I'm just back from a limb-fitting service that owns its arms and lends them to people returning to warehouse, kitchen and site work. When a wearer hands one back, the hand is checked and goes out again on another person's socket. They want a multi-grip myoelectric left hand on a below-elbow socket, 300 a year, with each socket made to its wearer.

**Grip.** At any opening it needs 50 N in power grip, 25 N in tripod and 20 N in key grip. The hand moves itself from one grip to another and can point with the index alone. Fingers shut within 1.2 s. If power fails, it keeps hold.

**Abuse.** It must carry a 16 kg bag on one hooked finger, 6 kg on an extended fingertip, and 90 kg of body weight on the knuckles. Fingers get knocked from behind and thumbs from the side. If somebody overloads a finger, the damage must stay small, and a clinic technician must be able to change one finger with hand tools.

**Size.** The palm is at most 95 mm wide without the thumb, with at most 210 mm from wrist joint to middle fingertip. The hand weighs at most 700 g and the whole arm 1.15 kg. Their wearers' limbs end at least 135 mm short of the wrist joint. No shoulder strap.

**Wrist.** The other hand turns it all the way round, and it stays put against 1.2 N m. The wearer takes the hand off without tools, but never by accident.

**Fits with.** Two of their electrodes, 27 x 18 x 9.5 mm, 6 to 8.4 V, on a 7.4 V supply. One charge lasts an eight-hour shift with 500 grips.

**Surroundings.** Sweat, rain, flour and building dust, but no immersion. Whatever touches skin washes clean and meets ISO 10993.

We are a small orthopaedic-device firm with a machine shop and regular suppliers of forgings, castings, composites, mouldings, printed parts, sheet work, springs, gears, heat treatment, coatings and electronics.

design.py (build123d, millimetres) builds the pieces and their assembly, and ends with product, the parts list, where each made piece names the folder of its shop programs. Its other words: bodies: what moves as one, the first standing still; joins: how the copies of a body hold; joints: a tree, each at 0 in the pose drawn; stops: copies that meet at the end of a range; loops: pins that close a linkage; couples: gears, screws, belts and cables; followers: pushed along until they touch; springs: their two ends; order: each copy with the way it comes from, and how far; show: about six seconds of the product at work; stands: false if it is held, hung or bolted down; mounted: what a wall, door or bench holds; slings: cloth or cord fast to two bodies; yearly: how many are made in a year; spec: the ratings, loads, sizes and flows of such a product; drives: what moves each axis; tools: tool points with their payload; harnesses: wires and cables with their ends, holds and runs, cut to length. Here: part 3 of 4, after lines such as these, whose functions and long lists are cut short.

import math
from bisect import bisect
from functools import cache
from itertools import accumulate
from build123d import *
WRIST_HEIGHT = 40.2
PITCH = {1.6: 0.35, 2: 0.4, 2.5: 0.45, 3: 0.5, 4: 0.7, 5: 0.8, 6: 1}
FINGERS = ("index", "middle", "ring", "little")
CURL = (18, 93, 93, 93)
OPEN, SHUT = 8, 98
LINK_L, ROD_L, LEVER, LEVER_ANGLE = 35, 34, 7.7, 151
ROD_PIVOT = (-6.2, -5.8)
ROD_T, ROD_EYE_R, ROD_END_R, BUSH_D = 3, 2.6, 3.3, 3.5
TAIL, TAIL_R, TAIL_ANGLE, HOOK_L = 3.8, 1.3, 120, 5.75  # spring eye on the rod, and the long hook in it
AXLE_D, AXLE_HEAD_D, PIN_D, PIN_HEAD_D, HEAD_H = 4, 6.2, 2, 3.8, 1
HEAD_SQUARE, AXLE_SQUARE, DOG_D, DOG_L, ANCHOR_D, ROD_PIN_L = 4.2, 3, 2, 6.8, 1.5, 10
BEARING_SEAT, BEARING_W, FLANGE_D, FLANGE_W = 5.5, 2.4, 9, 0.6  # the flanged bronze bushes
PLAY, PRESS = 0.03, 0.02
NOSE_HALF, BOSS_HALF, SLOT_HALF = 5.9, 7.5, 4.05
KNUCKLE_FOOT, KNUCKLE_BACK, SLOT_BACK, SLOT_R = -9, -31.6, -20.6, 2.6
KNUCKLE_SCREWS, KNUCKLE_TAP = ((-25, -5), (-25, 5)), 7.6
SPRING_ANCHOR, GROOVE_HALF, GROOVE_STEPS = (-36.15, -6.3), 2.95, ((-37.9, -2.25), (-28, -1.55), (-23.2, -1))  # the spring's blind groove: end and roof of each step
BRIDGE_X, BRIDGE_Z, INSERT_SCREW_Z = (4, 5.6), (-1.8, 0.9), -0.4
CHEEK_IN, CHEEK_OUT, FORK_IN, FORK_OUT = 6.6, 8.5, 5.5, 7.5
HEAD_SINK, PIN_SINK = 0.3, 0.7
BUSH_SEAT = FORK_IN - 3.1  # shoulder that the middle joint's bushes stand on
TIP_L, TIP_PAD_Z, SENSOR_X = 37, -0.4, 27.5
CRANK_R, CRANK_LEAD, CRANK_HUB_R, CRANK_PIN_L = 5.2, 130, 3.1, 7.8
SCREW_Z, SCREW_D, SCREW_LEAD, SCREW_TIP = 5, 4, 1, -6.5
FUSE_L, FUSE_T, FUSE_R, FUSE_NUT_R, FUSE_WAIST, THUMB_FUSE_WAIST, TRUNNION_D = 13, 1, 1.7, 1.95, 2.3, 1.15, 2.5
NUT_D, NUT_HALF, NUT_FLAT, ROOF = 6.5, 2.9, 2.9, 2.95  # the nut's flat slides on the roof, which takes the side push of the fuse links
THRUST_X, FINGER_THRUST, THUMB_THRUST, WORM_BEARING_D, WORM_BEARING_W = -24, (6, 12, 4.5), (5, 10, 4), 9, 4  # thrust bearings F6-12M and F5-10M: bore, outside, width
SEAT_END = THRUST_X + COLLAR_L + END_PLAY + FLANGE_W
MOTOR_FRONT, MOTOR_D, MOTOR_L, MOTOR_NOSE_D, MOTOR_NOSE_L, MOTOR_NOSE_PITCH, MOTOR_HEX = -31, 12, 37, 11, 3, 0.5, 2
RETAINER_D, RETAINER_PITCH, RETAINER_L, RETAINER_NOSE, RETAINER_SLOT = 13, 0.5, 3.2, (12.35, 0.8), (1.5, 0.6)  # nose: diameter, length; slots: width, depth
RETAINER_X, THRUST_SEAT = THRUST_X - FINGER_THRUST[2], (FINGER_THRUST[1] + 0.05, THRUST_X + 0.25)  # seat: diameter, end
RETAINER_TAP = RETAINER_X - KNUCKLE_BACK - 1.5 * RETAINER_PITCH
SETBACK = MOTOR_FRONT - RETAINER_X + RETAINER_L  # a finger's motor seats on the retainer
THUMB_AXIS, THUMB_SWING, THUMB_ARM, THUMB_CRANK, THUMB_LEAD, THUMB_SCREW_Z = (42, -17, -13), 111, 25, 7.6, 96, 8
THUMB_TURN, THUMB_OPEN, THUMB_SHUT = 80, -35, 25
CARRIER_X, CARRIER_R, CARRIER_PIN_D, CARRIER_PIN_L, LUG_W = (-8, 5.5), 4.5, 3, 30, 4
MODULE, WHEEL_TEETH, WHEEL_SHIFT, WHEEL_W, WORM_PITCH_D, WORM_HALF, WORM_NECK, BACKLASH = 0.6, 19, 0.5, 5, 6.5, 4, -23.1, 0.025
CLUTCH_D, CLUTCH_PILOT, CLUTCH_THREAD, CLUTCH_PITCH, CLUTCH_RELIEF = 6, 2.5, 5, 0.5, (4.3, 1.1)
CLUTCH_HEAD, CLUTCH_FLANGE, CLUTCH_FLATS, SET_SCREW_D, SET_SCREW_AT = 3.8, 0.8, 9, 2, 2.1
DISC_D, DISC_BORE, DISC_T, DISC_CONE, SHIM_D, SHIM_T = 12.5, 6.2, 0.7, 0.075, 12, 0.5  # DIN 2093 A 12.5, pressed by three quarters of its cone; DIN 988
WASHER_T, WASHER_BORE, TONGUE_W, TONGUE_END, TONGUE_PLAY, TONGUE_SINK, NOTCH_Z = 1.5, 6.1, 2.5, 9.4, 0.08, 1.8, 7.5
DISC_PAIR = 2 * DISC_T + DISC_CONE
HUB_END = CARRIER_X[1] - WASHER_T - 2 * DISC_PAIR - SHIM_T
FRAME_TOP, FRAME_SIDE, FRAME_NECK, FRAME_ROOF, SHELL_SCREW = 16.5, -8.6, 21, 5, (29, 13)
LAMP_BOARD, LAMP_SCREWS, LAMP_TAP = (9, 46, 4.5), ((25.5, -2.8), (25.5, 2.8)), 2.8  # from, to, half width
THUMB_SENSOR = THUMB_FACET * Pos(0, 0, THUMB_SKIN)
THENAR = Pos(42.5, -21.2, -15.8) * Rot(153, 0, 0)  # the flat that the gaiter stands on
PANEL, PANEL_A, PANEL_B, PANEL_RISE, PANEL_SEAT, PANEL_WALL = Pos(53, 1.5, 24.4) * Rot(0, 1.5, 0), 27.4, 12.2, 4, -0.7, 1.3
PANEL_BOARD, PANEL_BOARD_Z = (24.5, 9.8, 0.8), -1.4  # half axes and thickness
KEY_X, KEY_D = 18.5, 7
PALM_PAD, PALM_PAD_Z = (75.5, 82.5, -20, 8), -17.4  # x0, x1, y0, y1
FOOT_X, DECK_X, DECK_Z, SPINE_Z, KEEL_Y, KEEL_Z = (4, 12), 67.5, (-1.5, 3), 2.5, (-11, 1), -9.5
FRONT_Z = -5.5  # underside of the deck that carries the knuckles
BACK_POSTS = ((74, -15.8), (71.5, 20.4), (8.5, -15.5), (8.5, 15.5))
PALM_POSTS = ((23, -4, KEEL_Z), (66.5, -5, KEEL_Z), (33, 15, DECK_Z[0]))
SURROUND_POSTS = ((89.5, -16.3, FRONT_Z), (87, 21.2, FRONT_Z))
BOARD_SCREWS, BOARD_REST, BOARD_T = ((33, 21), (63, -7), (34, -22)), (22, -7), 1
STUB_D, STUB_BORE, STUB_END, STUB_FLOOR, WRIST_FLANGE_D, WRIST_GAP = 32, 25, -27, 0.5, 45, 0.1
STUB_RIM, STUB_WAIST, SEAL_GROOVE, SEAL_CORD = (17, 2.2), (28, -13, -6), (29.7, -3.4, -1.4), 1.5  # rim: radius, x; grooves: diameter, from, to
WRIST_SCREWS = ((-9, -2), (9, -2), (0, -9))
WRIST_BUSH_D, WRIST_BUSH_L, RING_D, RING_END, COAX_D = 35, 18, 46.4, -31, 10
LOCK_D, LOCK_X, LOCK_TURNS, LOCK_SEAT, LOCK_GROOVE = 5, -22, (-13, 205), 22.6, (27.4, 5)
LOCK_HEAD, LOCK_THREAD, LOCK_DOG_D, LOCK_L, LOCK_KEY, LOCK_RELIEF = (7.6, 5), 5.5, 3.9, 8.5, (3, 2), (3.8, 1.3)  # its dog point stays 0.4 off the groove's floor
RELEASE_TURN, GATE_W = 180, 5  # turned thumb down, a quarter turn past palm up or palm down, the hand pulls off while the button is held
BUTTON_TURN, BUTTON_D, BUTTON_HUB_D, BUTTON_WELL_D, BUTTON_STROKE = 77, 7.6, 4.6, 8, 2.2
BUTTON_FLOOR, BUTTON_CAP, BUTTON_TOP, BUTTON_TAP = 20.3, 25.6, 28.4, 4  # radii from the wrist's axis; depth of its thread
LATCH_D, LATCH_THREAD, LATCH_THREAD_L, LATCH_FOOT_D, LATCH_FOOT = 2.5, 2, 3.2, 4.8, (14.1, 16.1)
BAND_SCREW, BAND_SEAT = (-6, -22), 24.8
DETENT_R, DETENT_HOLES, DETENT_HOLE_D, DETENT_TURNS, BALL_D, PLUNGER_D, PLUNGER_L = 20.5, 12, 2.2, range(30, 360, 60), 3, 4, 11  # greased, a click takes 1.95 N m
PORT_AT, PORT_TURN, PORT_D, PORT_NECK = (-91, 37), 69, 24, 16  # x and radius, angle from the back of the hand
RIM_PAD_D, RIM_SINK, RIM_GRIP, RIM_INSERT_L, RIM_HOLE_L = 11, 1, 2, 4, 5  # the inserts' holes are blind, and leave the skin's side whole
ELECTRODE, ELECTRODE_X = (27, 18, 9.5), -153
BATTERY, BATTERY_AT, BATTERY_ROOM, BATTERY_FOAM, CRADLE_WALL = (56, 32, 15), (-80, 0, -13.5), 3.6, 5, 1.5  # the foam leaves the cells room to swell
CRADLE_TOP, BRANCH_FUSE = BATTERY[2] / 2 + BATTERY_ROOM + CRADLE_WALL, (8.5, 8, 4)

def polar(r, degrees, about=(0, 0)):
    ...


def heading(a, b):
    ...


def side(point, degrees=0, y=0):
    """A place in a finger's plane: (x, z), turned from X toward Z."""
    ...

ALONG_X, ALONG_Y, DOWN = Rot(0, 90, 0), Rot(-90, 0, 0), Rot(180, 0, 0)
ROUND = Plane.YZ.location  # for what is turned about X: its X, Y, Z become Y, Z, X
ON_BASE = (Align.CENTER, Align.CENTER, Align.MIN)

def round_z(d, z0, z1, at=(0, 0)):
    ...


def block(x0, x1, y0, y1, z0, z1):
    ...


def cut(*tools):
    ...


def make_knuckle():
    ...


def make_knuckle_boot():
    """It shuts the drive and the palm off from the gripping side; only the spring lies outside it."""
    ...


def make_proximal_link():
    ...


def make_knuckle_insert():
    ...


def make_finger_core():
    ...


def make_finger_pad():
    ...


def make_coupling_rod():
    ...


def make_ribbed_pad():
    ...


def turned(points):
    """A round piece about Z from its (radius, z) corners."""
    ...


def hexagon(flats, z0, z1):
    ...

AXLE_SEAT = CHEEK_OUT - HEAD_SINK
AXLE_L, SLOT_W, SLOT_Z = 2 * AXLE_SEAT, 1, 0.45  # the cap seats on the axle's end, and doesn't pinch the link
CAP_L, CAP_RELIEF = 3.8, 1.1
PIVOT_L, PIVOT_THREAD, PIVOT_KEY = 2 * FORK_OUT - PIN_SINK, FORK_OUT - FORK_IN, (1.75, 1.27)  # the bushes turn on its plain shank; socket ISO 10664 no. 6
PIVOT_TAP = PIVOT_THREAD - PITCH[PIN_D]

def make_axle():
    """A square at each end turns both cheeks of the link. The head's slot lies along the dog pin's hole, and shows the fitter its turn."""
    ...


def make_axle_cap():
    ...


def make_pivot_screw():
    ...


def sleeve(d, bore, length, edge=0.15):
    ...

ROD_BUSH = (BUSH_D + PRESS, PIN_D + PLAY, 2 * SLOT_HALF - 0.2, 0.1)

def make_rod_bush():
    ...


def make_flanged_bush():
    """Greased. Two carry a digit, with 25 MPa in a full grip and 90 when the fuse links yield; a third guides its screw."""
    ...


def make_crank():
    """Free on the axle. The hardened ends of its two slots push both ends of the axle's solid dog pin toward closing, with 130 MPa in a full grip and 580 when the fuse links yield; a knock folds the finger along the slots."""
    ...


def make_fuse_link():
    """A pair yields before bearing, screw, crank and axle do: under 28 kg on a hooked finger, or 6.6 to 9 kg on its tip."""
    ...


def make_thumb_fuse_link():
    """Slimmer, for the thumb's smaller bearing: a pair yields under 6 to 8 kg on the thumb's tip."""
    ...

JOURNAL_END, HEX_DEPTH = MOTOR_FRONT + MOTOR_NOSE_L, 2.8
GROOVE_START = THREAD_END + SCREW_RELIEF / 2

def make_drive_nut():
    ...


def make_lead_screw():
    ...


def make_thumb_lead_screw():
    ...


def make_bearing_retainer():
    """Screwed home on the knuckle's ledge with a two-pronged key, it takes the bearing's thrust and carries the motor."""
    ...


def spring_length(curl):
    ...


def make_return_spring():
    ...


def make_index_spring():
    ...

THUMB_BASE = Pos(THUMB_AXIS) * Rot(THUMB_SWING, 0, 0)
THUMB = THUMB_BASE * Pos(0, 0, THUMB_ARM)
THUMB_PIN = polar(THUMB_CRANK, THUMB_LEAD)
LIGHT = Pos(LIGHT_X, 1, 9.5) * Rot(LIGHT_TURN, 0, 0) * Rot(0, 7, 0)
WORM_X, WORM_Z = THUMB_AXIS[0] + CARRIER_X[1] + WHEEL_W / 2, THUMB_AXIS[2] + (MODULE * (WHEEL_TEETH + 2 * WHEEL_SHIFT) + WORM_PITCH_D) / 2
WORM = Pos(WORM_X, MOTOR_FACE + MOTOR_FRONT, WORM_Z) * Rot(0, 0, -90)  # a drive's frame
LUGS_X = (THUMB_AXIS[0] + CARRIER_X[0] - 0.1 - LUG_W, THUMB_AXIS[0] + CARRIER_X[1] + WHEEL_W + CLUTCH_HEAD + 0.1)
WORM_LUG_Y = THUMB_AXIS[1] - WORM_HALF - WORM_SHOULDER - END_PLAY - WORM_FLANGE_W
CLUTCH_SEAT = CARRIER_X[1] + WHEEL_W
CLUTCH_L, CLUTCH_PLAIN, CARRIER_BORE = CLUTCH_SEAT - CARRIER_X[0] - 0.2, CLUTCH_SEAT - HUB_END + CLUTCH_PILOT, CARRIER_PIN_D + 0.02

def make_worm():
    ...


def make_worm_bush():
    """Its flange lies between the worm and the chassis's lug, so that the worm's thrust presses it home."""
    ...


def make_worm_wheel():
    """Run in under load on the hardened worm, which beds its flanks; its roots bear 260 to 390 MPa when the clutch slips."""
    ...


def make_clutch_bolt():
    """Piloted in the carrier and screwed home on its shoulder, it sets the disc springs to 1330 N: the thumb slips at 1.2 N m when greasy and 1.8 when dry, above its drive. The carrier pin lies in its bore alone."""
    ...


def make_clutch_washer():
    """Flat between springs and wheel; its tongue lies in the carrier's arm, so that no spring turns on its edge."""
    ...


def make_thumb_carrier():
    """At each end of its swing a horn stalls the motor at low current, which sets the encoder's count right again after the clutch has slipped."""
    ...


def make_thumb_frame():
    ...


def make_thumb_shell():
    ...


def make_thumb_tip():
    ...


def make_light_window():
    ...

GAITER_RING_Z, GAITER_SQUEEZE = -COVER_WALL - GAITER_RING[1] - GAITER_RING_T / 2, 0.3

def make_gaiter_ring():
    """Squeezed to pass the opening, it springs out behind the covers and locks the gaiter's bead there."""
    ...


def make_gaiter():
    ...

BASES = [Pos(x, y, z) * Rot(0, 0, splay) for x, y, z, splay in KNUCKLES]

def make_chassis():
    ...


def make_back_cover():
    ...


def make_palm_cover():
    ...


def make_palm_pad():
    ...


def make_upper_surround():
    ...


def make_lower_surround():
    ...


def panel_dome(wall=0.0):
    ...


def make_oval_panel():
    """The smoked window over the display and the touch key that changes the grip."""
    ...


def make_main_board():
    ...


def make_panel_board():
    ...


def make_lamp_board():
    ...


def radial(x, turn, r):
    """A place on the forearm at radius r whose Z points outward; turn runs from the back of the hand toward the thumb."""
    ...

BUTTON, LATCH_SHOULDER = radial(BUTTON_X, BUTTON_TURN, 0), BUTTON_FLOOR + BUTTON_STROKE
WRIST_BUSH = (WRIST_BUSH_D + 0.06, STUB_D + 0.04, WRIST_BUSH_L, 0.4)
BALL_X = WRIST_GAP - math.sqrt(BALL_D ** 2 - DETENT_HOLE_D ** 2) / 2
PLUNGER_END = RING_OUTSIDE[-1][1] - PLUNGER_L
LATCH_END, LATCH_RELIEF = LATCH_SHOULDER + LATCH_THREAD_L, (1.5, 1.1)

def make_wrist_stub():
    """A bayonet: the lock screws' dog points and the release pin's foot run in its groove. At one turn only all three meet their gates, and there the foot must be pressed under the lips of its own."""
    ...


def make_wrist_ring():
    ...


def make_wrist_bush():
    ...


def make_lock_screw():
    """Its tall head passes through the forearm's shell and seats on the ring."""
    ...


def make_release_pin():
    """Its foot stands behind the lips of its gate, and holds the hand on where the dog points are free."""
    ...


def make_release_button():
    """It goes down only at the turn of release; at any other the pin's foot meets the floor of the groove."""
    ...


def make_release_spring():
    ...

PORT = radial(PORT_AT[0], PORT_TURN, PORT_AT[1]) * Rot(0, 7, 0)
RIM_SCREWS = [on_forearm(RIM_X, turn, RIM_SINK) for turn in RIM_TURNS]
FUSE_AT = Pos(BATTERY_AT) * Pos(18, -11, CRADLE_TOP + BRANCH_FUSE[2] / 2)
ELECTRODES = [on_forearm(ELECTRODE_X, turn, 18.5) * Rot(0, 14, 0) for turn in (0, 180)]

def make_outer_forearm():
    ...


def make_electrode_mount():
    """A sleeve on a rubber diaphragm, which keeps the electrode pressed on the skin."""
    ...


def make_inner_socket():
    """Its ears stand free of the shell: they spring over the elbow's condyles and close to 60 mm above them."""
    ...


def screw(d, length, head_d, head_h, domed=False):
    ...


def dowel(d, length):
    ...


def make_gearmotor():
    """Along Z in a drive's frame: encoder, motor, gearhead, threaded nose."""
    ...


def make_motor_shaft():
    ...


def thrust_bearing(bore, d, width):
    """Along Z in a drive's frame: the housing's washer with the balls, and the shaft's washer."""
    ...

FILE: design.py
def make_force_sensor():
    with BuildPart() as film:
        Cylinder(3.8, 0.3, align=ON_BASE)
        add(block(-5.2, 0, -1.6, 1.6, 0, 0.3))
    return film.part


COAX_GRIP = COAX_D / 2 + 0.045  # their plastic necks are pressed in; coupled, each keeps the other on its shoulder


def make_coax_socket():
    with BuildPart() as socket:
        add(turned([(0, 3), (COAX_GRIP, 3), (COAX_GRIP, STUB_FLOOR), (6, STUB_FLOOR), (6, -22), (3.02, -22), (3.02, -4), (0, -4)]))
    return socket.part


def make_coax_plug():
    with BuildPart() as plug:
        add(turned([(0, -4.1), (2.4, -4.1), (3, -5), (3, -25), (7, -25), (7, STUB_END - 1), (COAX_GRIP, STUB_END - 1), (COAX_GRIP, RING_END - 3), (0, RING_END - 3)]))
    return plug.part


def make_charge_port():
    with BuildPart() as port:
        add(turned([(0, -11), (PORT_NECK / 2, -11), (PORT_NECK / 2, 0), (PORT_D / 2, 0), (PORT_D / 2, 1.4), (PORT_D / 2 - 1, 2.2), (8, 2.2), (6.5, 0.6), (4.5, 0.6), (4.5, 1.8), (3.5, 2.4), (0, 2.4)]))
    return port.part


def rounded_box(size, r):
    with BuildPart() as box:
        Box(*size)
        fillet(box.edges(), r)
    return box.part


def make_rim_insert():
    with BuildPart() as insert:
        add(turned([(2, 0), (2.5, 0), (2.5, -RIM_INSERT_L), (2, -RIM_INSERT_L)]))
    return insert.part


def make_set_screw():
    with BuildPart() as grub:
        add(turned([(0, -3), (0.75, -3), (SET_SCREW_D / 2, -2.75), (SET_SCREW_D / 2, 0), (0, 0)]))
        cut(hexagon(0.9, -1.2, 1))
    return grub.part


def make_disc_spring():
    with BuildPart() as disc:
        add(turned([(DISC_BORE / 2, DISC_CONE), (DISC_D / 2, 0), (DISC_D / 2, DISC_T), (DISC_BORE / 2, DISC_T + DISC_CONE)]))
    return disc.part


def make_plunger():
    """Its spring is inside it, and its rolled mouth keeps the ball."""
    r = (PLUNGER_D + PRESS) / 2
    with BuildPart() as body:
        add(turned([(0, 0), (r - 0.3, 0), (r, 0.3), (r, PLUNGER_L), (1.38, PLUNGER_L), (BALL_D / 2 + 0.02, PLUNGER_L - 0.4), (BALL_D / 2 + 0.02, PLUNGER_L - BALL_D), (0, PLUNGER_L - BALL_D)]))
    return body.part


def make_wrist_seal():
    with BuildPart() as seal:
        Torus((SEAL_GROOVE[0] + WRIST_BUSH[1]) / 4, SEAL_CORD / 2)
    return seal.part


def make_key_pad():
    """Drawn squeezed: it carries the touch key's electrode up to the panel."""
    with BuildPart() as pad:
        add(round_z(KEY_D, PANEL_BOARD_Z + PANEL_BOARD[2], 4, (KEY_X, 0)))
        add(panel_dome(PANEL_WALL), mode=Mode.INTERSECT)
    return pad.part


def make_ball():
    with BuildPart() as ball:
        Sphere(BALL_D / 2)
    return ball.part


# ---------------------------------------------------------------- places

HAND = Pos(0, 0, WRIST_HEIGHT) * Rot(0, 0, -90)
AGAINST_Y = Rot(90, 0, 0)


def drive_places(pin, axis_z):
    """Screw, nut and fuse links of a linear drive whose crank pin is at (x, z)."""
    nut = (pin[0] - math.sqrt(FUSE_L ** 2 - (pin[1] - axis_z) ** 2), axis_z)
    in_mesh = Rot(0, 0, 180 + 360 * (GROOVE_START - nut[0]) / SCREW_LEAD)
    return {"screw": Pos(0, 0, axis_z) * ALONG_X * in_mesh, "nut": side(nut), "fuse": side(nut, heading(nut, pin)), "crank pin": side(pin)}


def four_bar(curl):
    """The middle joint, the angle of its lever, and the rod's pin on that lever."""
    joint = polar(LINK_L, -curl)
    reach = math.dist(joint, ROD_PIVOT)
    lever = heading(joint, ROD_PIVOT) - math.degrees(math.acos((reach ** 2 + LEVER ** 2 - ROD_L ** 2) / (2 * reach * LEVER)))
    return joint, lever, polar(LEVER, lever, joint)


def tail_eye(curl):
    return polar(TAIL, heading(ROD_PIVOT, four_bar(curl)[2]) + TAIL_ANGLE, ROD_PIVOT)


def finger_places(curl):
    """The crossed four-bar and its drive, in the knuckle's frame."""
    joint, lever, rod_pin = four_bar(curl)
    return {"base": Pos(), "link": side((0, 0), -curl), "crank": side((0, 0), CRANK_LEAD - curl), "tip": side(joint, lever - LEVER_ANGLE), "rod pin": side(rod_pin),
            "rod": side(ROD_PIVOT, heading(ROD_PIVOT, rod_pin)), "spring": side(SPRING_ANCHOR, heading(SPRING_ANCHOR, tail_eye(curl))) * Pos(ANCHOR_D / 2, 0, 0),
            **drive_places(polar(CRANK_R, CRANK_LEAD - curl), SCREW_Z)}


def at(place, x=0.0, y=0.0, z=0.0):
    return list((place * Pos(x, y, z)).position)


def way(place, x=0.0, y=0.0, z=0.0):
    return list((place * Pos(x, y, z)).position - place.position)


DIGITS = [{name: HAND * base * place for name, place in finger_places(curl).items()} for base, curl in zip(BASES, CURL)]
ON_THUMB, ON_CARRIER, ON_PANEL = HAND * THUMB, HAND * THUMB_BASE, HAND * PANEL
DRIVES = [*DIGITS, {name: ON_THUMB * Rot(0, 0, 180) * place for name, place in {"base": Pos(), **drive_places((-THUMB_PIN[0], THUMB_PIN[1]), THUMB_SCREW_Z)}.items()}]
MOTORS = [*[f["screw"] * Pos(0, 0, -SETBACK) for f in DIGITS], DRIVES[4]["screw"], HAND * WORM * ALONG_X]
BEARINGS = [d["base"] * out * Pos(0, 0, NOSE_HALF + FLANGE_W - BEARING_W) for d in DRIVES for out in (AGAINST_Y, ALONG_Y)]
BEARINGS += [d["screw"] * Pos(0, 0, SEAT_END - FLANGE_W + BEARING_W) * DOWN for d in DRIVES]
SENSORS = [*[f["tip"] * Pos(SENSOR_X, 0, TIP_PAD_Z) for f in DIGITS], ON_THUMB * THUMB_SENSOR]
WHEEL = HAND * Pos(THUMB_AXIS) * Pos(CARRIER_X[1], 0, 0) * ROUND
CLUTCH, DISCS = ON_CARRIER * Pos(CLUTCH_SEAT, 0, 0) * ALONG_X, WHEEL * Pos(0, 0, -WASHER_T - DISC_PAIR)
FUSES = [d["fuse"] * Pos(0, s * (NUT_HALF + 0.05 + FUSE_T / 2), 0) for d in DRIVES for s in (-1, 1)]
WHEEL_PHASE = 90 % (360 / WHEEL_TEETH)
LAMPS = ON_THUMB * Pos(0, 0, FRAME_TOP)

if __name__ == "__main__":
    knuckle, link, insert, core, finger_pad = make_knuckle(), make_proximal_link(), make_knuckle_insert(), make_finger_core(), make_finger_pad()
    rod, rod_bush, ribbed_pad, return_spring = make_coupling_rod(), make_rod_bush(), make_ribbed_pad(), make_return_spring()
    axle, axle_cap, pivot_screw, crank = make_axle(), make_axle_cap(), make_pivot_screw(), make_crank()
    fuse_link, drive_nut, lead_screw, gearmotor, motor_shaft = make_fuse_link(), make_drive_nut(), make_lead_screw(), make_gearmotor(), make_motor_shaft()
    flanged_bush, boot, retainer, thumb_fuse_link = make_flanged_bush(), make_knuckle_boot(), make_bearing_retainer(), make_thumb_fuse_link()
    thrust_outer, thrust_inner, thumb_outer, thumb_inner = *thrust_bearing(*FINGER_THRUST), *thrust_bearing(*THUMB_THRUST)
    joint_bush, bronze_bush, rim_insert, sensor = sleeve(BUSH_D, PIN_D + PLAY, 3), sleeve(6, 3 + PLAY, LUG_W), make_rim_insert(), make_force_sensor()
    crank_pin, rod_pin, dog_pin, anchor_pin = dowel(PIN_D, CRANK_PIN_L), dowel(PIN_D, ROD_PIN_L), dowel(DOG_D, DOG_L), dowel(ANCHOR_D, 8)
    m2x5, m25x10, m3x8 = screw(2, 5, 3.8, 2), screw(2.5, 10, 4.5, 2.5), screw(3, 8, 5.5, 3)
    pan_screw, cover_screw, lock_screw, rim_screw = screw(1.6, 3, 3.2, 1.3, True), screw(2.2, 9.5, 4.2, 1.8, True), make_lock_screw(), screw(4, 6, 7.6, 2.2, True)
    ball, plunger, electrode_mount, electrode, disc_spring = make_ball(), make_plunger(), make_electrode_mount(), rounded_box(ELECTRODE, 2), make_disc_spring()
    assembly = Compound(children=[
        HAND * make_outer_forearm(),  # Outer forearm-1
        HAND * make_inner_socket(),  # Inner socket-1
        *[HAND * place * Pos(0, 0, ELECTRODE[2] / 2) * electrode for place in ELECTRODES],  # Electrode
        *[HAND * place * electrode_mount for place in ELECTRODES],  # Electrode mount
        *[HAND * place * Pos(0, 0, -RIM_GRIP) * rim_insert for place in RIM_SCREWS],  # Rim insert
        *[HAND * place * rim_screw for place in RIM_SCREWS],  # Rim screw
        HAND * Pos(BATTERY_AT) * rounded_box(BATTERY, 1.5),  # Battery-1
        HAND * Pos(BATTERY_AT) * Pos(2, 0, (BATTERY[2] + BATTERY_FOAM) / 2) * rounded_box((BATTERY[0] - 6, BATTERY[1] - 4, BATTERY_FOAM), 1),  # Battery pad-1
        HAND * Pos(BATTERY_AT) * Pos(-(BATTERY[0] + BATTERY_FOAM) / 2, -5, 0) * rounded_box((BATTERY_FOAM, 15, 15), 1),  # Battery end pad-1
        HAND * FUSE_AT * rounded_box(BRANCH_FUSE, 0.5),  # Electrode fuse-1
        HAND * PORT * make_charge_port(),  # Charge port-1
        HAND * ROUND * make_wrist_ring(),  # Wrist ring-1
        HAND * ROUND * Pos(0, 0, -WRIST_BUSH_L) * make_wrist_bush(),  # Wrist bush-1
        HAND * radial(*BAND_SCREW, BAND_SEAT) * screw(4, 8, 7.6, 2.2, True),  # Bush screw-1
        *[HAND * radial(LOCK_X, turn, LOCK_SEAT) * lock_screw for turn in LOCK_TURNS],  # Lock screw
        HAND * BUTTON * make_release_pin(),  # Release pin-1
        HAND * BUTTON * Pos(0, 0, BUTTON_FLOOR) * make_release_spring(),  # Release spring-1
        HAND * BUTTON * make_release_button(),  # Release button-1
        *[HAND * ROUND * Pos(*polar(DETENT_R, turn), PLUNGER_END) * plunger for turn in DETENT_TURNS],  # Detent plunger
        *[HAND * ROUND * Pos(*polar(DETENT_R, turn), BALL_X) * ball for turn in DETENT_TURNS],  # Detent ball
        HAND * ROUND * make_coax_plug(),  # Coaxial plug-1
        HAND * ROUND * make_coax_socket(),  # Coaxial socket-1
        HAND * ROUND * make_wrist_stub(),  # Wrist stub-1
        HAND * ROUND * Pos(0, 0, sum(SEAL_GROOVE[1:]) / 2) * make_wrist_seal(),  # Wrist seal-1
        *[HAND * ROUND * Pos(*spot, STUB_FLOOR) * DOWN * m3x8 for spot in WRIST_SCREWS],  # Wrist screw
        HAND * make_chassis(),  # Chassis-1
        HAND * Pos(0, 0, DECK_Z[1]) * make_main_board(),  # Main board-1
        *[HAND * Pos(*spot, DECK_Z[1] + BOARD_T) * m2x5 for spot in BOARD_SCREWS],  # Board screw
        HAND * make_back_cover(),  # Back cover-1
        HAND * make_upper_surround(),  # Upper surround-1
        *[HAND * Pos(*spot, DECK_Z[0]) * DOWN * cover_screw for spot in BACK_POSTS],  # Cover screw
        ON_PANEL * Pos(0, 0, PANEL_BOARD_Z) * make_panel_board(),  # Panel board-1
        ON_PANEL * make_key_pad(),  # Key pad-1
        ON_PANEL * make_oval_panel(),  # Oval panel-1
        HAND * make_palm_cover(),  # Palm cover-1
        HAND * make_lower_surround(),  # Lower surround-1
        HAND * Pos(sum(PALM_PAD[:2]) / 2, sum(PALM_PAD[2:]) / 2, PALM_PAD_Z) * make_palm_pad(),  # Palm pad-1

        *[HAND * Pos(x, y, z - 2) * DOWN * m2x5 for x, y, z in PALM_POSTS + SURROUND_POSTS],  # Palm screw
        *[f["base"] * knuckle for f in DIGITS],  # Knuckle
        *[HAND * Pos(*tuple((base * Pos(*spot)).position)[:2], FRONT_Z) * DOWN * m25x10 for base in BASES for spot in KNUCKLE_SCREWS],  # Knuckle screw
        *[f["base"] * insert for f in DIGITS],  # Knuckle insert
        *[f["base"] * Pos(BRIDGE_X[1] + 0.9, 0, INSERT_SCREW_Z) * ALONG_X * pan_screw for f in DIGITS],  # Insert screw
        *[f["link"] * link for f in DIGITS],  # Proximal link
        *[f["link"] * AGAINST_Y * Pos(0, 0, AXLE_SEAT) * Rot(0, 0, CRANK_LEAD) * axle for f in DIGITS],  # Axle
        *[f["link"] * ALONG_Y * Pos(0, 0, AXLE_SEAT) * axle_cap for f in DIGITS],  # Axle cap
        *[f["crank"] * crank for f in DIGITS],  # Crank
        *[f["crank"] * Pos(-CRANK_HUB_R, 0, 0) * ALONG_X * dog_pin for f in DIGITS],  # Dog pin
        *[f["rod"] * rod for f in DIGITS],  # Coupling rod
        *[f["rod"] * Pos(0, -ROD_BUSH[2] / 2, 0) * ALONG_Y * rod_bush for f in DIGITS],  # Rod bush
        *[f["rod"] * AGAINST_Y * Pos(0, 0, BOSS_HALF - PIN_SINK) * pivot_screw for f in DIGITS],  # Pivot screw
        *[f["tip"] * AGAINST_Y * Pos(0, 0, FORK_OUT - PIN_SINK) * pivot_screw for f in DIGITS],  # Pivot screw
        *[f["rod"] * ribbed_pad for f in DIGITS],  # Ribbed pad
        *[f["rod pin"] * Pos(0, -ROD_PIN_L / 2, 0) * ALONG_Y * rod_pin for f in DIGITS],  # Rod pin
        *[f["base"] * side(SPRING_ANCHOR, y=-4) * ALONG_Y * anchor_pin for f in DIGITS],  # Anchor pin
        *[f["base"] * boot for f in DIGITS],  # Knuckle boot
        DIGITS[0]["spring"] * ALONG_X * make_index_spring(),  # Index spring-1
        *[f["spring"] * ALONG_X * return_spring for f in DIGITS[1:]],  # Return spring
        *[f["tip"] * core for f in DIGITS],  # Finger core
        *[f["tip"] * out * Pos(0, 0, BUSH_SEAT) * joint_bush for f in DIGITS for out in (AGAINST_Y, ALONG_Y)],  # Joint bush
        *[f["tip"] * finger_pad for f in DIGITS],  # Finger pad
        *[place * sensor for place in SENSORS],  # Force sensor
        *[place * flanged_bush for place in BEARINGS],  # Flanged bush
        *[d["crank pin"] * Pos(0, -CRANK_PIN_L / 2, 0) * ALONG_Y * crank_pin for d in DRIVES],  # Crank pin
        *[place * fuse_link for place in FUSES[:-2]],  # Fuse link
        *[place * thumb_fuse_link for place in FUSES[-2:]],  # Thumb fuse link
        *[d["nut"] * ALONG_Y * drive_nut for d in DRIVES],  # Drive nut
        *[f["screw"] * lead_screw for f in DIGITS],  # Lead screw
        *[f["screw"] * thrust_outer for f in DIGITS],  # Thrust bearing outer
        *[f["screw"] * thrust_inner for f in DIGITS],  # Thrust bearing inner
        *[f["base"] * Pos(RETAINER_X, 0, SCREW_Z) * ALONG_X * retainer for f in DIGITS],  # Bearing retainer
        MOTORS[4] * make_thumb_lead_screw(),  # Thumb lead screw-1
        MOTORS[4] * thumb_outer,  # Thumb thrust bearing outer-1
        MOTORS[4] * thumb_inner,  # Thumb thrust bearing inner-1
        MOTORS[5] * Pos(0, 0, JOURNAL_END) * sleeve(WORM_BEARING_D, 5.66, WORM_BEARING_W),  # Worm bearing outer-1
        MOTORS[5] * Pos(0, 0, JOURNAL_END) * sleeve(5.6, 4, WORM_BEARING_W, 0.05),  # Worm bearing inner-1
        *[place * gearmotor for place in MOTORS],  # Gearmotor
        *[place * motor_shaft for place in MOTORS],  # Motor shaft
        MOTORS[5] * make_worm(),  # Worm-1
        *[HAND * Pos(x, *THUMB_AXIS[1:]) * ALONG_X * bronze_bush for x in LUGS_X],  # Bronze bush
        HAND * Pos(WORM_X, WORM_LUG_Y, WORM_Z) * ALONG_Y * make_worm_bush(),  # Worm bush-1
        WHEEL * Rot(0, 0, WHEEL_PHASE) * make_worm_wheel(),  # Worm wheel-1
        DISCS * Pos(0, 0, -DISC_PAIR - SHIM_T) * sleeve(SHIM_D, CLUTCH_D + 0.05, SHIM_T, 0.05),  # Clutch shim-1
        *[DISCS * face * Pos(0, 0, k * DISC_T) * disc_spring for face, k in ((DOWN, 1), (DOWN, 0), (Pos(), 0), (Pos(), 1))],  # Disc spring
        ON_CARRIER * Pos(CARRIER_X[1] - WASHER_T / 2, 0, 0) * Rot(0, 0, 90) * make_clutch_washer(),  # Clutch washer-1
        CLUTCH * make_clutch_bolt(),  # Clutch bolt-1
        HAND * Pos((sum(LUGS_X) + LUG_W - CARRIER_PIN_L) / 2, *THUMB_AXIS[1:]) * ALONG_X * dowel(CARRIER_PIN_D, CARRIER_PIN_L),  # Carrier pin-1
        CLUTCH * Pos(0, -CLUTCH_FLATS / 2, SET_SCREW_AT) * AGAINST_Y * make_set_screw(),  # Set screw-1
        ON_CARRIER * make_thumb_carrier(),  # Thumb carrier-1
        ON_THUMB * Pos(0, -6, 0) * ALONG_Y * dowel(AXLE_D, 12),  # Thumb pin-1
        ON_THUMB * make_thumb_frame(),  # Thumb frame-1
        LAMPS * make_lamp_board(),  # Lamp board-1
        *[LAMPS * Pos(*spot, 0.8) * pan_screw for spot in LAMP_SCREWS],  # Lamp screw
        ON_THUMB * make_thumb_shell(),  # Thumb shell-1
        ON_THUMB * side(SHELL_SCREW, y=FRAME_SIDE - 1) * AGAINST_Y * screw(2, 4, 4, 1.6, True),  # Shell screw-1
        ON_THUMB * make_light_window(),  # Light window-1
        ON_THUMB * make_thumb_tip(),  # Thumb tip-1
        HAND * make_gaiter(),  # Gaiter-1
        HAND * THENAR * Pos(0, 0, GAITER_RING_Z) * ALONG_Y * make_gaiter_ring(),  # Gaiter ring-1
    ])


# ---------------------------------------------------------------- product

def copies(numbers, *names):
    return [f"{name}-{n}" for name in names for n in (numbers if isinstance(numbers, (tuple, range)) else (numbers,))]


def pair(n):
    return 2 * n - 1, 2 * n


def bushes(n):
    """Those of a digit's pivot, and that of its screw."""
    return copies((*pair(n), 10 + n), "Flanged bush")


def hinge(name, on, moves, place, axis=(0, 1, 0), **more):
    return {"name": name, "type": "hinge", "on": on, "moves": moves, "at": at(place), "axis": way(place, *axis), **more}


def put(names, place=None, direction=None, travel=30, **more):
    return {"put": [names] if isinstance(names, str) else names, **({"from": way(place, *direction), "travel": travel} if direction else {}), **more}


def made(name, material, finish, **more):
    return {name: {"folder": name.lower().replace(" ", "_"), "material": material, "finish": finish, **more}}


def thread(male, d, start, end, pitch=None):
    return {"male": male, "d": d, "pitch": pitch or PITCH[d], "from": list(start), "to": list(end)}


PX, NX, PY, NY, PZ, NZ = (1, 0, 0), (-1, 0, 0), (0, 1, 0), (0, -1, 0), (0, 0, 1), (0, 0, -1)
ALLOY, STAINLESS, MATT, GLOSS, RUBBER = "aluminium 7075-T6", "stainless steel 303", "#211d1b matt paint", "#15100e gloss paint", "#1e1a18 rubber"
HARD = "stainless steel 420"
GEARMOTOR = "coreless DC gearmotor 12 mm, 7.4 V, 16500 rpm, 0.65 A and 2.7 mN m rated, 35:1 planetary gearbox, magnetic encoder, leads on its axis"
PLUNGER = "stainless ball plunger, plain body 4 x 11, ball 3, 12 to 22 N"
pieces = {
    **made("Outer forearm", "PA12", GLOSS), **made("Inner socket", "PA12", "black plastic"),
    **made("Wrist ring", "aluminium 6061-T6", "#15100e gloss anodised"), **made("Wrist bush", "acetal (POM)", "white plastic"),
    **made("Wrist stub", HARD, "stainless steel"), **made("Chassis", ALLOY, "aluminium"), **made("Electrode mount", "rubber NBR", RUBBER),
    **made("Lock screw", HARD, "stainless steel", threads=[thread(True, LOCK_D, (0, 0, -LOCK_RELIEF[1]), (0, 0, -LOCK_THREAD - 0.5))]),
    **made("Release pin", HARD, "stainless steel", threads=[thread(True, LATCH_THREAD, (0, 0, LATCH_SHOULDER + LATCH_RELIEF[1]), (0, 0, LATCH_END))]), **made("Release spring", "stainless steel 304", "stainless steel"),
    **made("Release button", STAINLESS, "stainless steel", threads=[thread(False, LATCH_THREAD, (0, 0, LATCH_SHOULDER), (0, 0, LATCH_SHOULDER + BUTTON_TAP))]),
    **made("Main board", "FR4", "green"), **made("Panel board", "FR4", "black"), **made("Lamp board", "FR4", "green"),
    **made("Back cover", "PA12", MATT), **made("Palm cover", "PA12", MATT), **made("Upper surround", "PA12", GLOSS), **made("Lower surround", "PA12", GLOSS),
    **made("Oval panel", "PC", "#100e12 translucent gloss plastic"), **made("Palm pad", "rubber NBR", RUBBER),
    **made("Knuckle", ALLOY, "polished aluminium", threads=[thread(False, PIN_D, (ROD_PIVOT[0], BOSS_HALF - PIVOT_TAP, ROD_PIVOT[1]), (ROD_PIVOT[0], BOSS_HALF, ROD_PIVOT[1])),
                                                            thread(False, RETAINER_D, (KNUCKLE_BACK, 0, SCREW_Z), (KNUCKLE_BACK + RETAINER_TAP, 0, SCREW_Z), RETAINER_PITCH)]),
    **made("Bearing retainer", STAINLESS, "stainless steel", threads=[thread(True, RETAINER_D, (0, 0, -RETAINER_NOSE[1]), (0, 0, -RETAINER_L), RETAINER_PITCH),
                                                                      thread(False, MOTOR_NOSE_D, (0, 0, -RETAINER_L), (0, 0, 0), MOTOR_NOSE_PITCH)]),
    **made("Proximal link", HARD, "stainless steel", threads=[thread(False, PIN_D, (LINK_L, FORK_OUT - PIVOT_TAP, 0), (LINK_L, FORK_OUT, 0))]),
    **made("Knuckle insert", "PA12", "#15100e plastic"), **made("Finger core", "aluminium AlSi10Mg", MATT), **made("Finger pad", "rubber NBR", RUBBER), **made("Ribbed pad", "rubber NBR", RUBBER),
    **made("Axle", HARD, "stainless steel", threads=[thread(False, 1.6, (0, 0, -AXLE_L), (0, 0, CAP_L + 0.5 - AXLE_L))]),
    **made("Axle cap", STAINLESS, "stainless steel", threads=[thread(True, 1.6, (0, 0, -CAP_RELIEF), (0, 0, -CAP_L))]),
    **made("Pivot screw", HARD, "stainless steel", threads=[thread(True, PIN_D, (0, 0, PIVOT_THREAD - PIVOT_L), (0, 0, -PIVOT_L))]),
    **made("Crank", "alloy steel 42CrMo4", "nickel"), **made("Coupling rod", "stainless spring steel 301", "stainless steel"), **made("Rod bush", "phosphor bronze", "bronze"),
    **made("Return spring", "stainless steel 304", "stainless steel"), **made("Index spring", "stainless steel 304", "stainless steel"), **made("Fuse link", "brass C260", "brass"),
    **made("Drive nut", "phosphor bronze", "bronze"), **made("Lead screw", HARD, "stainless steel"), **made("Thumb lead screw", HARD, "stainless steel"), **made("Thumb fuse link", "brass C260", "brass"),
    **made("Flanged bush", "phosphor bronze", "bronze"), **made("Knuckle boot", "rubber NBR", RUBBER), **made("Gaiter ring", "stainless spring steel 301", "stainless steel", flexible=True),
    **made("Worm", HARD, "stainless steel"), **made("Worm wheel", "phosphor bronze", "bronze"),
    **made("Clutch bolt", HARD, "stainless steel", threads=[thread(True, CLUTCH_THREAD, (0, 0, -CLUTCH_PLAIN - CLUTCH_RELIEF[1]), (0, 0, -CLUTCH_L), CLUTCH_PITCH)]),
    **made("Clutch washer", "stainless spring steel 301", "stainless steel"),
    **made("Thumb carrier", "brass C360", "brass", threads=[thread(False, CLUTCH_THREAD, (HUB_END - CLUTCH_PILOT, 0, 0), (CARRIER_X[0], 0, 0), CLUTCH_PITCH)]),
    **made("Thumb frame", ALLOY, "aluminium"), **made("Thumb shell", "PA12", MATT), **made("Thumb tip", "rubber NBR", RUBBER),
    **made("Light window", "resin", "#3c8cff translucent plastic"), **made("Gaiter", "silicone", RUBBER),
    "Gearmotor": {"bought": GEARMOTOR, "finish": "steel", "grams": 22, "threads": [thread(True, MOTOR_NOSE_D, (0, 0, MOTOR_FRONT), (0, 0, JOURNAL_END), MOTOR_NOSE_PITCH)]},
    "Motor shaft": {"bought": GEARMOTOR, "finish": "steel", "grams": 0.5},
    **{f"Worm bearing {ring}": {"bought": "ball bearing 684ZZ 4 x 9 x 4", "finish": "steel", "grams": 0.5} for ring in ("outer", "inner")},
    **{f"Thrust bearing {ring}": {"bought": "thrust ball bearing F6-12M 6 x 12 x 4.5, 1580 N static", "finish": "steel", "grams": grams} for ring, grams in (("outer", 1.5), ("inner", 0.6))},
    **{f"Thumb thrust bearing {ring}": {"bought": "thrust ball bearing F5-10M 5 x 10 x 4, 830 N static", "finish": "steel", "grams": 0.6} for ring in ("outer", "inner")},
    "Detent plunger": {"bought": PLUNGER, "finish": "stainless steel", "grams": 0.6}, "Detent ball": {"bought": PLUNGER, "finish": "stainless steel", "grams": 0.1},
    "Key pad": {"bought": "conductive foam pad 7 x 3, with conductive adhesive", "finish": "dark grey plastic", "material": "foam", "grams": 0.02},
    "Battery pad": {"bought": "self-adhesive foam pad 50 x 28 x 5", "finish": "dark grey plastic", "material": "foam", "grams": 0.4},
    "Battery end pad": {"bought": "self-adhesive foam pad 15 x 15 x 5", "finish": "dark grey plastic", "material": "foam", "grams": 0.1},
    "Electrode fuse": {"bought": "subminiature fuse TE5, 250 mA", "finish": "#6b3b22 plastic", "grams": 0.5},
    "Joint bush": {"bought": "polymer plain bush 2 x 3.5 x 3", "finish": "dark grey plastic", "material": "acetal (POM)", "grams": 0.03},
    "Bronze bush": {"bought": "oil-filled sintered bronze bush 3 x 6 x 4", "finish": "bronze", "material": "sintered bronze", "grams": 0.6},
    "Worm bush": {"bought": "oil-filled sintered bronze flanged bush 3 x 5 x 4, flange 8 x 1.5", "finish": "bronze", "material": "sintered bronze", "grams": 0.6},
    "Disc spring": {"bought": "disc spring DIN 2093 A 12.5 x 6.2 x 0.7, 1.0 high when free", "finish": "blackened steel", "material": "spring steel", "grams": 0.5},
    "Clutch shim": {"bought": "shim ring DIN 988 6 x 12 x 0.5", "finish": "steel", "grams": 0.3},
    "Dog pin": {"bought": "needle roller DIN 5402 2 x 6.8, flat ends, grade G2, sort 0/-2 um", "finish": "steel", "grams": 0.17}, "Anchor pin": {"bought": "coiled spring pin ISO 8750 1.5 x 8", "finish": "steel", "grams": 0.1},
    "Crank pin": {"bought": "needle roller DIN 5402 2 x 7.8, flat ends", "finish": "steel", "grams": 0.2},
    "Rod pin": {"bought": "hardened dowel pin ISO 8734 2 x 10, type A", "finish": "steel", "grams": 0.24},
    "Force sensor": {"bought": "force-sensing resistor film, 7.6 mm", "finish": "#c98a2b plastic", "grams": 0.05},
    "Electrode": {"bought": "myoelectrode with amplifier, 6 to 8.4 V, 27 x 18 x 9.5", "finish": "#c9b39b plastic", "grams": 5},
    "Battery": {"bought": "lithium polymer pack 7.4 V 1.6 Ah with protection circuit, 3 A resettable fuse and thermistor", "finish": "#3b5fa8 plastic", "grams": 68},
    "Charge port": {"bought": "magnetic charge port with charger and latching power switch, 8.4 V 5 A", "finish": "#15100e gloss plastic", "grams": 9},
    "Coaxial plug": {"bought": "four-pole coaxial wrist connector (slip ring), 5 A", "finish": "brass", "grams": 6},
    "Coaxial socket": {"bought": "four-pole coaxial wrist connector (slip ring), 5 A", "finish": "black plastic", "grams": 6},
    **{name: {"bought": size} for name, size in {
        "Set screw": "ISO4026 M2x3", "Carrier pin": "ISO2338 3x30", "Thumb pin": "ISO2338 4x12", "Wrist seal": "ORING 29x1.5", "Rim insert": "INSERT M4x4",
        "Knuckle screw": "ISO4762 M2.5x10", "Wrist screw": "ISO4762 M3x8", "Board screw": "ISO4762 M2x5", "Palm screw": "ISO4762 M2x5", "Cover screw": "TAPPING 2.2x9.5",
        "Lamp screw": "ISO7045 M1.6x3"}.items()},
    **{name: {"bought": size, "finish": "stainless steel"} for name, size in {"Insert screw": "ISO7045 M1.6x3", "Rim screw": "ISO7380 M4x6"}.items()},
    **{name: {"bought": size, "finish": "blackened steel"} for name, size in {"Bush screw": "ISO7380 M4x8", "Shell screw": "ISO7045 M2x4"}.items()},
}

FOUR, DETENTS = range(1, 5), range(1, len(DETENT_TURNS) + 1)
RETURNS = ["Index spring-1", *copies((1, 2, 3), "Return spring")]
FUSE_PAIRS = [*(copies(pair(n), "Fuse link") for n in FOUR), copies(pair(1), "Thumb fuse link")]
SPINDLES = [*(copies(n, "Lead screw", "Thrust bearing inner", "Thrust bearing outer") for n in FOUR), copies(1, "Thumb lead screw", "Thumb thrust bearing inner", "Thumb thrust bearing outer")]
bodies = {
    "forearm": ["Outer forearm-1"],
    "palm": [*copies(1, "Chassis", "Wrist stub", "Coaxial socket", "Main board", "Back cover", "Upper surround", "Panel board", "Oval panel", "Palm cover", "Lower surround", "Palm pad", "Index spring"),
             *copies(1, "Wrist seal", "Key pad", "Gaiter ring", "Worm bearing outer", "Worm bush"), *copies((1, 2), "Bronze bush"), *copies(FOUR, "Knuckle boot", "Thrust bearing outer", "Bearing retainer"),
             *copies((1, 2, 3), "Wrist screw", "Board screw", "Return spring"), *copies(range(1, 6), "Palm screw"), *copies(FOUR, "Cover screw", "Knuckle", "Knuckle insert", "Insert screw", "Pivot screw", "Anchor pin"),
             *copies(range(1, 9), "Knuckle screw"), *(bush for n in FOUR for bush in bushes(n)), *copies((1, 2, 3, 4, 6), "Gearmotor")],
    "thumb carrier": [*copies(1, "Thumb carrier", "Worm wheel", "Clutch bolt", "Clutch washer", "Clutch shim", "Carrier pin", "Set screw", "Thumb pin"), *copies(FOUR, "Disc spring"), "Crank pin-5"],
    "thumb": [*copies(1, "Thumb frame", "Lamp board", "Thumb shell", "Shell screw", "Light window", "Thumb tip", "Gaiter", "Thumb thrust bearing outer"), *copies((1, 2), "Lamp screw"),
              *copies(5, "Gearmotor", "Force sensor"), *bushes(5)],
    "worm": ["Worm-1", "Worm bearing inner-1", "Motor shaft-6"],
    "release": copies(1, "Release pin", "Release button"),
}
joints = [
    hinge("wrist", "forearm", "palm", HAND * Pos(-WRIST_BUSH_L / 2, 0, 0), PX, holds_by=["Detent ball-1", "Wrist stub-1"]),
    {"name": "release", "type": "slide", "on": "forearm", "moves": "release", "at": at(HAND * BUTTON, z=BUTTON_FLOOR - 2), "axis": way(HAND * BUTTON, *PZ), "range": [-BUTTON_STROKE, 0], "after": {"wrist": RELEASE_TURN}},
    hinge("thumb rotation", "palm", "thumb carrier", ON_CARRIER, PX, range=[0, THUMB_TURN]),
    hinge("thumb flexion", "thumb carrier", "thumb", ON_THUMB, range=[THUMB_OPEN, THUMB_SHUT]),
    hinge("worm", "palm", "worm", MOTORS[5] * Pos(0, 0, THRUST_X - 2), PZ),
]
couples = [{"follows": "worm", "drive": "thumb rotation", "ratio": -WHEEL_TEETH, "between": ["Worm-1", "Worm wheel-1"]}]
joins = [
    *[[part, "Outer forearm-1", "glue"] for part in copies(1, "Wrist ring", "Electrode fuse", "Charge port")], *[[pad, "Battery-1", "glue"] for pad in copies(1, "Battery pad", "Battery end pad")], ["Key pad-1", "Panel board-1", "glue"],
    *[[f"Electrode mount-{n}", part, "glue"] for n in (1, 2) for part in ("Inner socket-1", f"Electrode-{n}")],
    *[[part, "Inner socket-1", "press"] for part in copies((1, 2, 3), "Rim insert")], ["Wrist bush-1", "Wrist ring-1", "press"], ["Coaxial plug-1", "Wrist ring-1", "press"], ["Coaxial socket-1", "Wrist stub-1", "press"],
    *[[part, "Back cover-1", "glue"] for part in copies(1, "Upper surround", "Oval panel", "Panel board")], ["Palm pad-1", "Palm cover-1", "glue"],
    *[[part, "Chassis-1", "press"] for part in (*copies((1, 2), "Bronze bush"), "Worm bush-1")], ["Worm bearing inner-1", "Worm-1", "glue"], ["Gearmotor-6", "Chassis-1", "glue"],
    ["Thumb pin-1", "Thumb carrier-1", "press"], ["Clutch bolt-1", "Thumb carrier-1", "glue"], *[[part, "Thumb shell-1", "glue"] for part in ("Thumb tip-1", "Light window-1", "Force sensor-5")],
    ["Release button-1", "Release pin-1", "glue"],
    ["Gaiter-1", "Thumb shell-1", "snap"],  # the collar goes over a barb
]
stops = [*({"joint": name, "at": OPEN - curl, "between": copies(n, "Proximal link", "Knuckle")} for n, (name, curl) in enumerate(zip(FINGERS, CURL), 1)),
         *({"joint": "thumb rotation", "at": angle, "between": ["Thumb carrier-1", "Chassis-1"]} for angle in (0, THUMB_TURN)),
         {"joint": "release", "at": 0, "between": ["Release pin-1", "Wrist ring-1"]}, {"joint": "release", "at": -BUTTON_STROKE, "between": ["Release button-1", "Wrist ring-1"]}]
springs = [{"copy": "Release spring-1", "from": ["forearm", at(HAND * BUTTON, z=BUTTON_FLOOR)], "to": ["release", at(HAND * BUTTON, z=BUTTON_CAP)]}]
loops, followers, order = [], [], []

for n, turn in enumerate(DETENT_TURNS, 1):
    name, seat = f"detent {n}", HAND * ROUND * Pos(*polar(DETENT_R, turn))
    bodies[name] = [f"Detent ball-{n}"]
    joints.append({"name": name, "type": "slide", "on": "forearm", "moves": name, "at": at(seat, z=BALL_X), "axis": way(seat, *PZ), "range": [-0.6, 0]})
    joins.append([f"Detent plunger-{n}", "Wrist ring-1", "press"])
    followers.append({"joint": name, "between": [f"Detent ball-{n}", "Wrist stub-1"], "toward": 1})

for n, (name, d) in enumerate(zip((*FINGERS, "thumb"), DRIVES), 1):
    housing, lever = ("thumb", "thumb carrier") if name == "thumb" else ("palm", f"{name} link")
    bodies |= {f"{name} fuse": FUSE_PAIRS[n - 1], f"{name} nut": copies(n, "Drive nut"), f"{name} screw": [*SPINDLES[n - 1][:2], f"Motor shaft-{n}"]}
    if name in FINGERS:
        curl, spring = CURL[n - 1], RETURNS[n - 1]
        bodies |= {lever: [*copies(n, "Proximal link", "Axle", "Axle cap", "Crank", "Dog pin", "Crank pin"), f"Pivot screw-{n + 4}"],
                   f"{name} tip": [*copies(n, "Finger core", "Finger pad", "Force sensor", "Rod pin"), *copies(pair(n), "Joint bush")], f"{name} rod": copies(n, "Coupling rod", "Rod bush", "Ribbed pad")}
        joints += [hinge(name, "palm", lever, d["base"], range=[OPEN - curl, SHUT - curl]), hinge(f"{name} tip", lever, f"{name} tip", d["tip"]), hinge(f"{name} rod", "palm", f"{name} rod", d["rod"])]
        loops.append({"between": [f"{name} rod", f"{name} tip"], "at": at(d["rod pin"]), "axis": way(d["base"], *PY)})
        springs.append({"copy": spring, "from": ["palm", at(d["spring"])], "to": [f"{name} rod", at(d["spring"], spring_length(curl))]})
        joins += [[f"{a}-{n}", f"{b}-{n}", how] for a, b, how in (
            ("Axle cap", "Axle", "glue"), ("Dog pin", "Axle", "press"), ("Anchor pin", "Knuckle", "press"), ("Rod bush", "Coupling rod", "press"), ("Rod pin", "Finger core", "press"),
            ("Bearing retainer", "Knuckle", "glue"), ("Knuckle boot", "Knuckle", "glue"), ("Ribbed pad", "Coupling rod", "glue"), ("Finger pad", "Finger core", "glue"), ("Force sensor", "Finger core", "glue"))]
        joins += [[bush, f"Finger core-{n}", "press"] for bush in copies(pair(n), "Joint bush")]
        # The pivot screws span a fork that they must not pinch: threadlocker holds them
        joins += [[f"Pivot screw-{n}", f"Knuckle-{n}", "glue"], [f"Pivot screw-{n + 4}", f"Proximal link-{n}", "glue"]]
    joints += [hinge(f"{name} fuse", lever, f"{name} fuse", d["crank pin"]), {"name": f"{name} nut", "type": "slide", "on": housing, "moves": f"{name} nut", "at": at(d["nut"]), "axis": way(d["base"], *PX)},
               hinge(f"{name} screw", housing, f"{name} screw", d["screw"] * Pos(0, 0, THRUST_X - 2), PZ)]
    loops.append({"between": [f"{name} fuse", f"{name} nut"], "at": at(d["nut"]), "axis": way(d["base"], *PY)})
    couples.append({"follows": f"{name} screw", "drive": f"{name} nut", "ratio": -360 / SCREW_LEAD, "between": [SPINDLES[n - 1][0], f"Drive nut-{n}"]})
    frame, mount, arm = copies(n, "Knuckle", "Bearing retainer", "Crank") if name in FINGERS else copies(1, "Thumb frame", "Thumb frame", "Thumb carrier")
    joins += [[f"Gearmotor-{n}", mount, "glue"], [f"Crank pin-{n}", arm, "glue"], *([bush, frame, "press"] for bush in bushes(n))]


def drive_steps(n):
    place = MOTORS[n - 1]
    screwed = {"lead": SCREW_LEAD, "at": at(place)} if n <= len(DRIVES) else {}
    retainer = [put(f"Bearing retainer-{n}", place, NZ, 15)] if n in FOUR else []
    return [put(f"@spindle {n}", path=[way(place, z=-13), way(place, z=-37)], **screwed), *retainer, put(copies(n, "Gearmotor", "Motor shaft"), place, NZ, 50)]


def bearing_steps(n):
    return [put(f"Flanged bush-{k}", BEARINGS[k - 1], PZ, travel) for k, travel in zip((*pair(n), 10 + n), (10, 10, 35))]


def fuse_steps(n):
    base, (first, second) = DRIVES[n - 1]["base"], FUSE_PAIRS[n - 1]
    return [put(f"Crank pin-{n}", base, PY, 12), put(first, base, NY, 10), put(f"Drive nut-{n}", base, PY, 12), put(second, base, PY, 10)]


for n, (place, (spindle, *bearing)) in enumerate(zip(MOTORS, SPINDLES), 1):
    order.append({"group": f"spindle {n}", "steps": [put(spindle), put(bearing, place, NZ, 10)]})
order.append({"group": "spindle 6", "steps": [put("Worm-1"), put(copies(1, "Worm bearing outer", "Worm bearing inner"), MOTORS[5], NZ, 10)]})
for n, (name, f) in enumerate(zip(FINGERS, DIGITS), 1):
    base = f["base"]
    order += [  # the dog pin is pressed in until the ram lands on the crank's hub
        {"group": f"{name} crank", "steps": [put(f"Crank-{n}"), *fuse_steps(n)]},
        {"group": f"{name} boot", "steps": [put(f"Knuckle boot-{n}"), put(RETURNS[n - 1], f["spring"], NX)]},
        {"group": f"{name} rod", "steps": [put(f"Coupling rod-{n}"), put(f"Rod bush-{n}", base, PY, 12), put(f"Ribbed pad-{n}", f["rod"], NZ, 12)]},
        {"group": f"{name} tip", "steps": [
            put(f"Finger core-{n}"), *[put(f"Joint bush-{k}", base, out, 10) for k, out in zip(pair(n), (NY, PY))], put(f"Force sensor-{n}", f["tip"], NZ, 10),
            put(f"Finger pad-{n}", f["tip"], NZ, 15), put(f"@{name} rod", f["rod"], NX), put(f"Rod pin-{n}", base, NY, 15)]},
        {"group": name, "steps": [
            put(f"Knuckle-{n}"), *bearing_steps(n), put(f"@{name} crank", path=[way(base, -1 if name == "index" else -2), way(base, z=-22)]), *drive_steps(n),
            put(f"Knuckle insert-{n}", base, PX, 12), put(f"Insert screw-{n}", base, PX, 10), put(f"Proximal link-{n}", f["link"], (0.8, 0, 0.6)),
            put(f"Axle-{n}", base, NY), put(f"Axle cap-{n}", base, PY, 10), put(f"Dog pin-{n}", f["crank"], NX, 15), put(f"@{name} boot", base, NZ, 15), put(f"Anchor pin-{n}", base, NY),
            put(f"@{name} tip", f["link"], (0.9, 0, -0.44), 60), put(copies((n, n + 4), "Pivot screw"), base, NY)]},
    ]
order += [
    {"group": "thumb crank", "steps": [put("Thumb carrier-1"), *[put(part, HAND, PX, 15) for part in ("Clutch shim-1", *copies(FOUR, "Disc spring"), *copies(1, "Clutch washer", "Worm wheel", "Clutch bolt"))], *fuse_steps(5)]},
    {"group": "thumb", "steps": [put("Thumb frame-1"), *bearing_steps(5), put("@thumb crank", ON_THUMB, NZ), put("Thumb pin-1", ON_THUMB, NY), *drive_steps(5),
                                 put("Lamp board-1", ON_THUMB, PZ, 10), put(copies((1, 2), "Lamp screw"), ON_THUMB, PZ, 10)]},
    {"group": "thumb shell", "steps": [put("Thumb shell-1"), put("Light window-1", ON_THUMB * LIGHT, PZ, 10), put("Force sensor-5", SENSORS[4], NZ, 10), put("Thumb tip-1", ON_THUMB, (0.6, 0, -0.8), 16)]},
    {"group": "gaiter", "steps": [put("Gaiter-1"), put("Gaiter ring-1", HAND * THENAR, NZ, 10)]},
    {"group": "back", "steps": [put("Back cover-1"), put("Upper surround-1", HAND, PX, 15), put("Panel board-1", ON_PANEL, PZ, 10), put("Key pad-1", ON_PANEL, PZ, 10), put("Oval panel-1", ON_PANEL, PZ, 10)]},
    {"group": "palm", "steps": [put("Palm cover-1"), put("Palm pad-1", HAND, NZ, 12)]},
    {"group": "stub", "steps": [put("Wrist stub-1"), put("Coaxial socket-1", HAND, NX, 35), put("Wrist seal-1", HAND, NX, 35)]},
    {"group": "wrist ring", "steps": [put("Wrist ring-1"), put("Coaxial plug-1", HAND, PX, 40), put("Wrist bush-1", HAND, PX), put("Bush screw-1", HAND * radial(*BAND_SCREW, 0), PZ, 12),
                                      *[put(copies(n, "Detent plunger", "Detent ball"), HAND, PX, 15) for n in DETENTS]]},
    {"group": "socket", "steps": [put("Inner socket-1"), *[put(f"Rim insert-{n}", HAND * place, PZ, 10) for n, place in enumerate(RIM_SCREWS, 1)],
                                  *[put(part, HAND * place, PZ) for n, place in enumerate(ELECTRODES, 1) for part in copies(n, "Electrode mount", "Electrode")]]},
    {"group": "pack", "steps": [put("Battery-1"), put("Battery pad-1", HAND, PZ, 10), put("Battery end pad-1", HAND, NX, 10)]},
    {"group": "forearm", "steps": [
        put("Outer forearm-1"), put("@wrist ring", HAND, PX), put("Electrode fuse-1", HAND, NX, 220), put("@pack", HAND, NX, 220), put("Charge port-1", HAND * PORT, PZ), put("@socket", HAND, NX, 150),
        *[put(f"Rim screw-{n}", HAND * place, PZ, 10) for n, place in enumerate(RIM_SCREWS, 1)],
        put("Release pin-1", path=[way(HAND * BUTTON, z=-10), way(HAND, 35)]), put("Release spring-1", HAND * BUTTON, PZ, 15), put("Release button-1", HAND * BUTTON, PZ, 15),
        *[put(f"Lock screw-{n}", HAND * radial(LOCK_X, turn, 0), PZ, 15) for n, turn in enumerate(LOCK_TURNS, 1)]]},
    {"group": "hand", "steps": [
        put("Chassis-1"), put("Bronze bush-1", HAND, NX), put("Bronze bush-2", HAND, PX, 45), put("Worm bush-1", HAND, PY, 30), *drive_steps(6),
        put("@stub", HAND, NX, 10), put(copies((1, 2, 3), "Wrist screw"), HAND, NX, 40), put("Main board-1", HAND, PZ, 15), put(copies((1, 2, 3), "Board screw"), HAND, PZ, 15),
        *[put(f"@{name}", path=[way(f["base"], z=2), way(f["base"], 70)]) for name, f in zip(FINGERS, DIGITS)], put(copies(range(1, 9), "Knuckle screw"), HAND, NZ, 10),
        put("@thumb", HAND, NZ), put("Carrier pin-1", HAND, PX, 32), put("Set screw-1", ON_CARRIER, NY, 10),
        put("@back", path=[way(HAND, z=15), way(HAND, 0, -1.6, 5), way(HAND, 0, -0.45, 2), way(HAND, z=25)]), put(copies(FOUR, "Cover screw"), HAND, NZ, 12), put("Lower surround-1", path=[way(HAND, z=-4), way(HAND, 2.2, 0, -4.4), way(HAND, -8.4, 90)]),
        put(copies((4, 5), "Palm screw"), HAND, NZ, 20), put("@palm", path=[way(HAND, z=-7.4), way(HAND, -12.8, 0, -1.6), way(HAND, z=-35)]), put(copies((1, 2, 3), "Palm screw"), HAND, NZ, 45),
        put("@gaiter", ON_THUMB, PX, 100, turn={"at": at(ON_THUMB, 28, 0, -18), "axis": way(ON_THUMB, *PY), "angle": 80}), put("@thumb shell", ON_THUMB, PX, 50), put("Shell screw-1", ON_THUMB, NY, 10)]},
    put("@forearm"),
    put("@hand", HAND, PX, 40, turn={"at": at(HAND), "axis": way(HAND, *PX), "angle": RELEASE_TURN},  # as the wearer couples it, with the button held
        aside=dict.fromkeys(bodies["release"], way(HAND * BUTTON, z=-BUTTON_STROKE))),
]


def socket(ref, board="Main board-1", **more):
    return {"board": board, "ref": ref, **more}


def end(on, by, place, spot, out, row, **more):
    return {"on": on, "by": by, "at": at(place, *spot), "out": way(place, *out), "row": way(place, *row), **more}


def hold(place, spot, along, **how):
    return {**how, "at": at(place, *spot), "along": way(place, *along)}


def led(place, *spots):
    return [at(place, *spot) for spot in spots]


def wires(nets, a, b, kinds, first=1):
    return [[net, f"{a}.{first + k}", f"{b}.{k + 1}", *kind] for k, (net, kind) in enumerate(zip(nets, kinds))]


def fine(amps, *colours):
    return [(f"AWG32 flex {colour}", amps) for colour in colours]


# Rails: the pack gives 7.4 V through its 3 A fuse, the switch in the charge port and the wrist's slip ring to J1 (VBAT), and behind the 3 A fuse F1 as VM; a 250 mA fuse feeds the electrodes (VEL).
# Six running motors take 1.3 A. A motor stalled at its chop level draws 0.95 A from the pack; U1 reads all shunts and tightens a grip two digits at a time, within 3 A.
# The buck converter U5 makes +3V3 (0.22 A, with 0.1 W of loss) for processor, radio, encoders, sensors, panel and lamps. The port's switch is the stop: it cuts all drives, and screws and worm then hold without brakes.
# Motors (0.65 A rated, chopped at 1.67 A, on two 1 A wires and contacts a pole) and encoders: index and middle U2 (J2, J3), ring and little U3 (J4, J5), thumb and its rotation U4 (J6, J7).
# Into U1: fingertip sensors by J9 to J12, the thumb's sensor and lamps by J6, display, touch key and vibrator by J8, both electrodes by J1.
MOTOR_WIRES, SENSOR_WIRES = [(f"AWG30 flex {colour}", 0.65 / 2) for colour in ("red", "red", "black", "black")] + fine(0.01, "brown", "orange", "yellow", "green"), fine(0.001, "black", "black")
SUPPLY_WIRES, MOTOR_REAR = [("AWG22 silicone red", 3), ("AWG22 silicone black", 3)], MOTOR_FRONT - MOTOR_L

harnesses = [
    {"name": "Battery lead", "after": "Battery-1",
     "ends": {"pack": end("Battery-1", "lead", HAND * Pos(BATTERY_AT), (-BATTERY[0] / 2, 6, 3), NX, PY), "port": end("Charge port-1", "JST XH 3", HAND * PORT, (-3, 0, -11), NZ, PY)},
     "runs": [["pack", 100, *led(HAND, (-116, 14, 2), (-106, 24, 10), (-98, 6, 8)), "port"]],
     "wires": wires(["CELL", "GND", "NTC"], "pack", "port", [*SUPPLY_WIRES, ("AWG28 silicone white", 0.001)])},
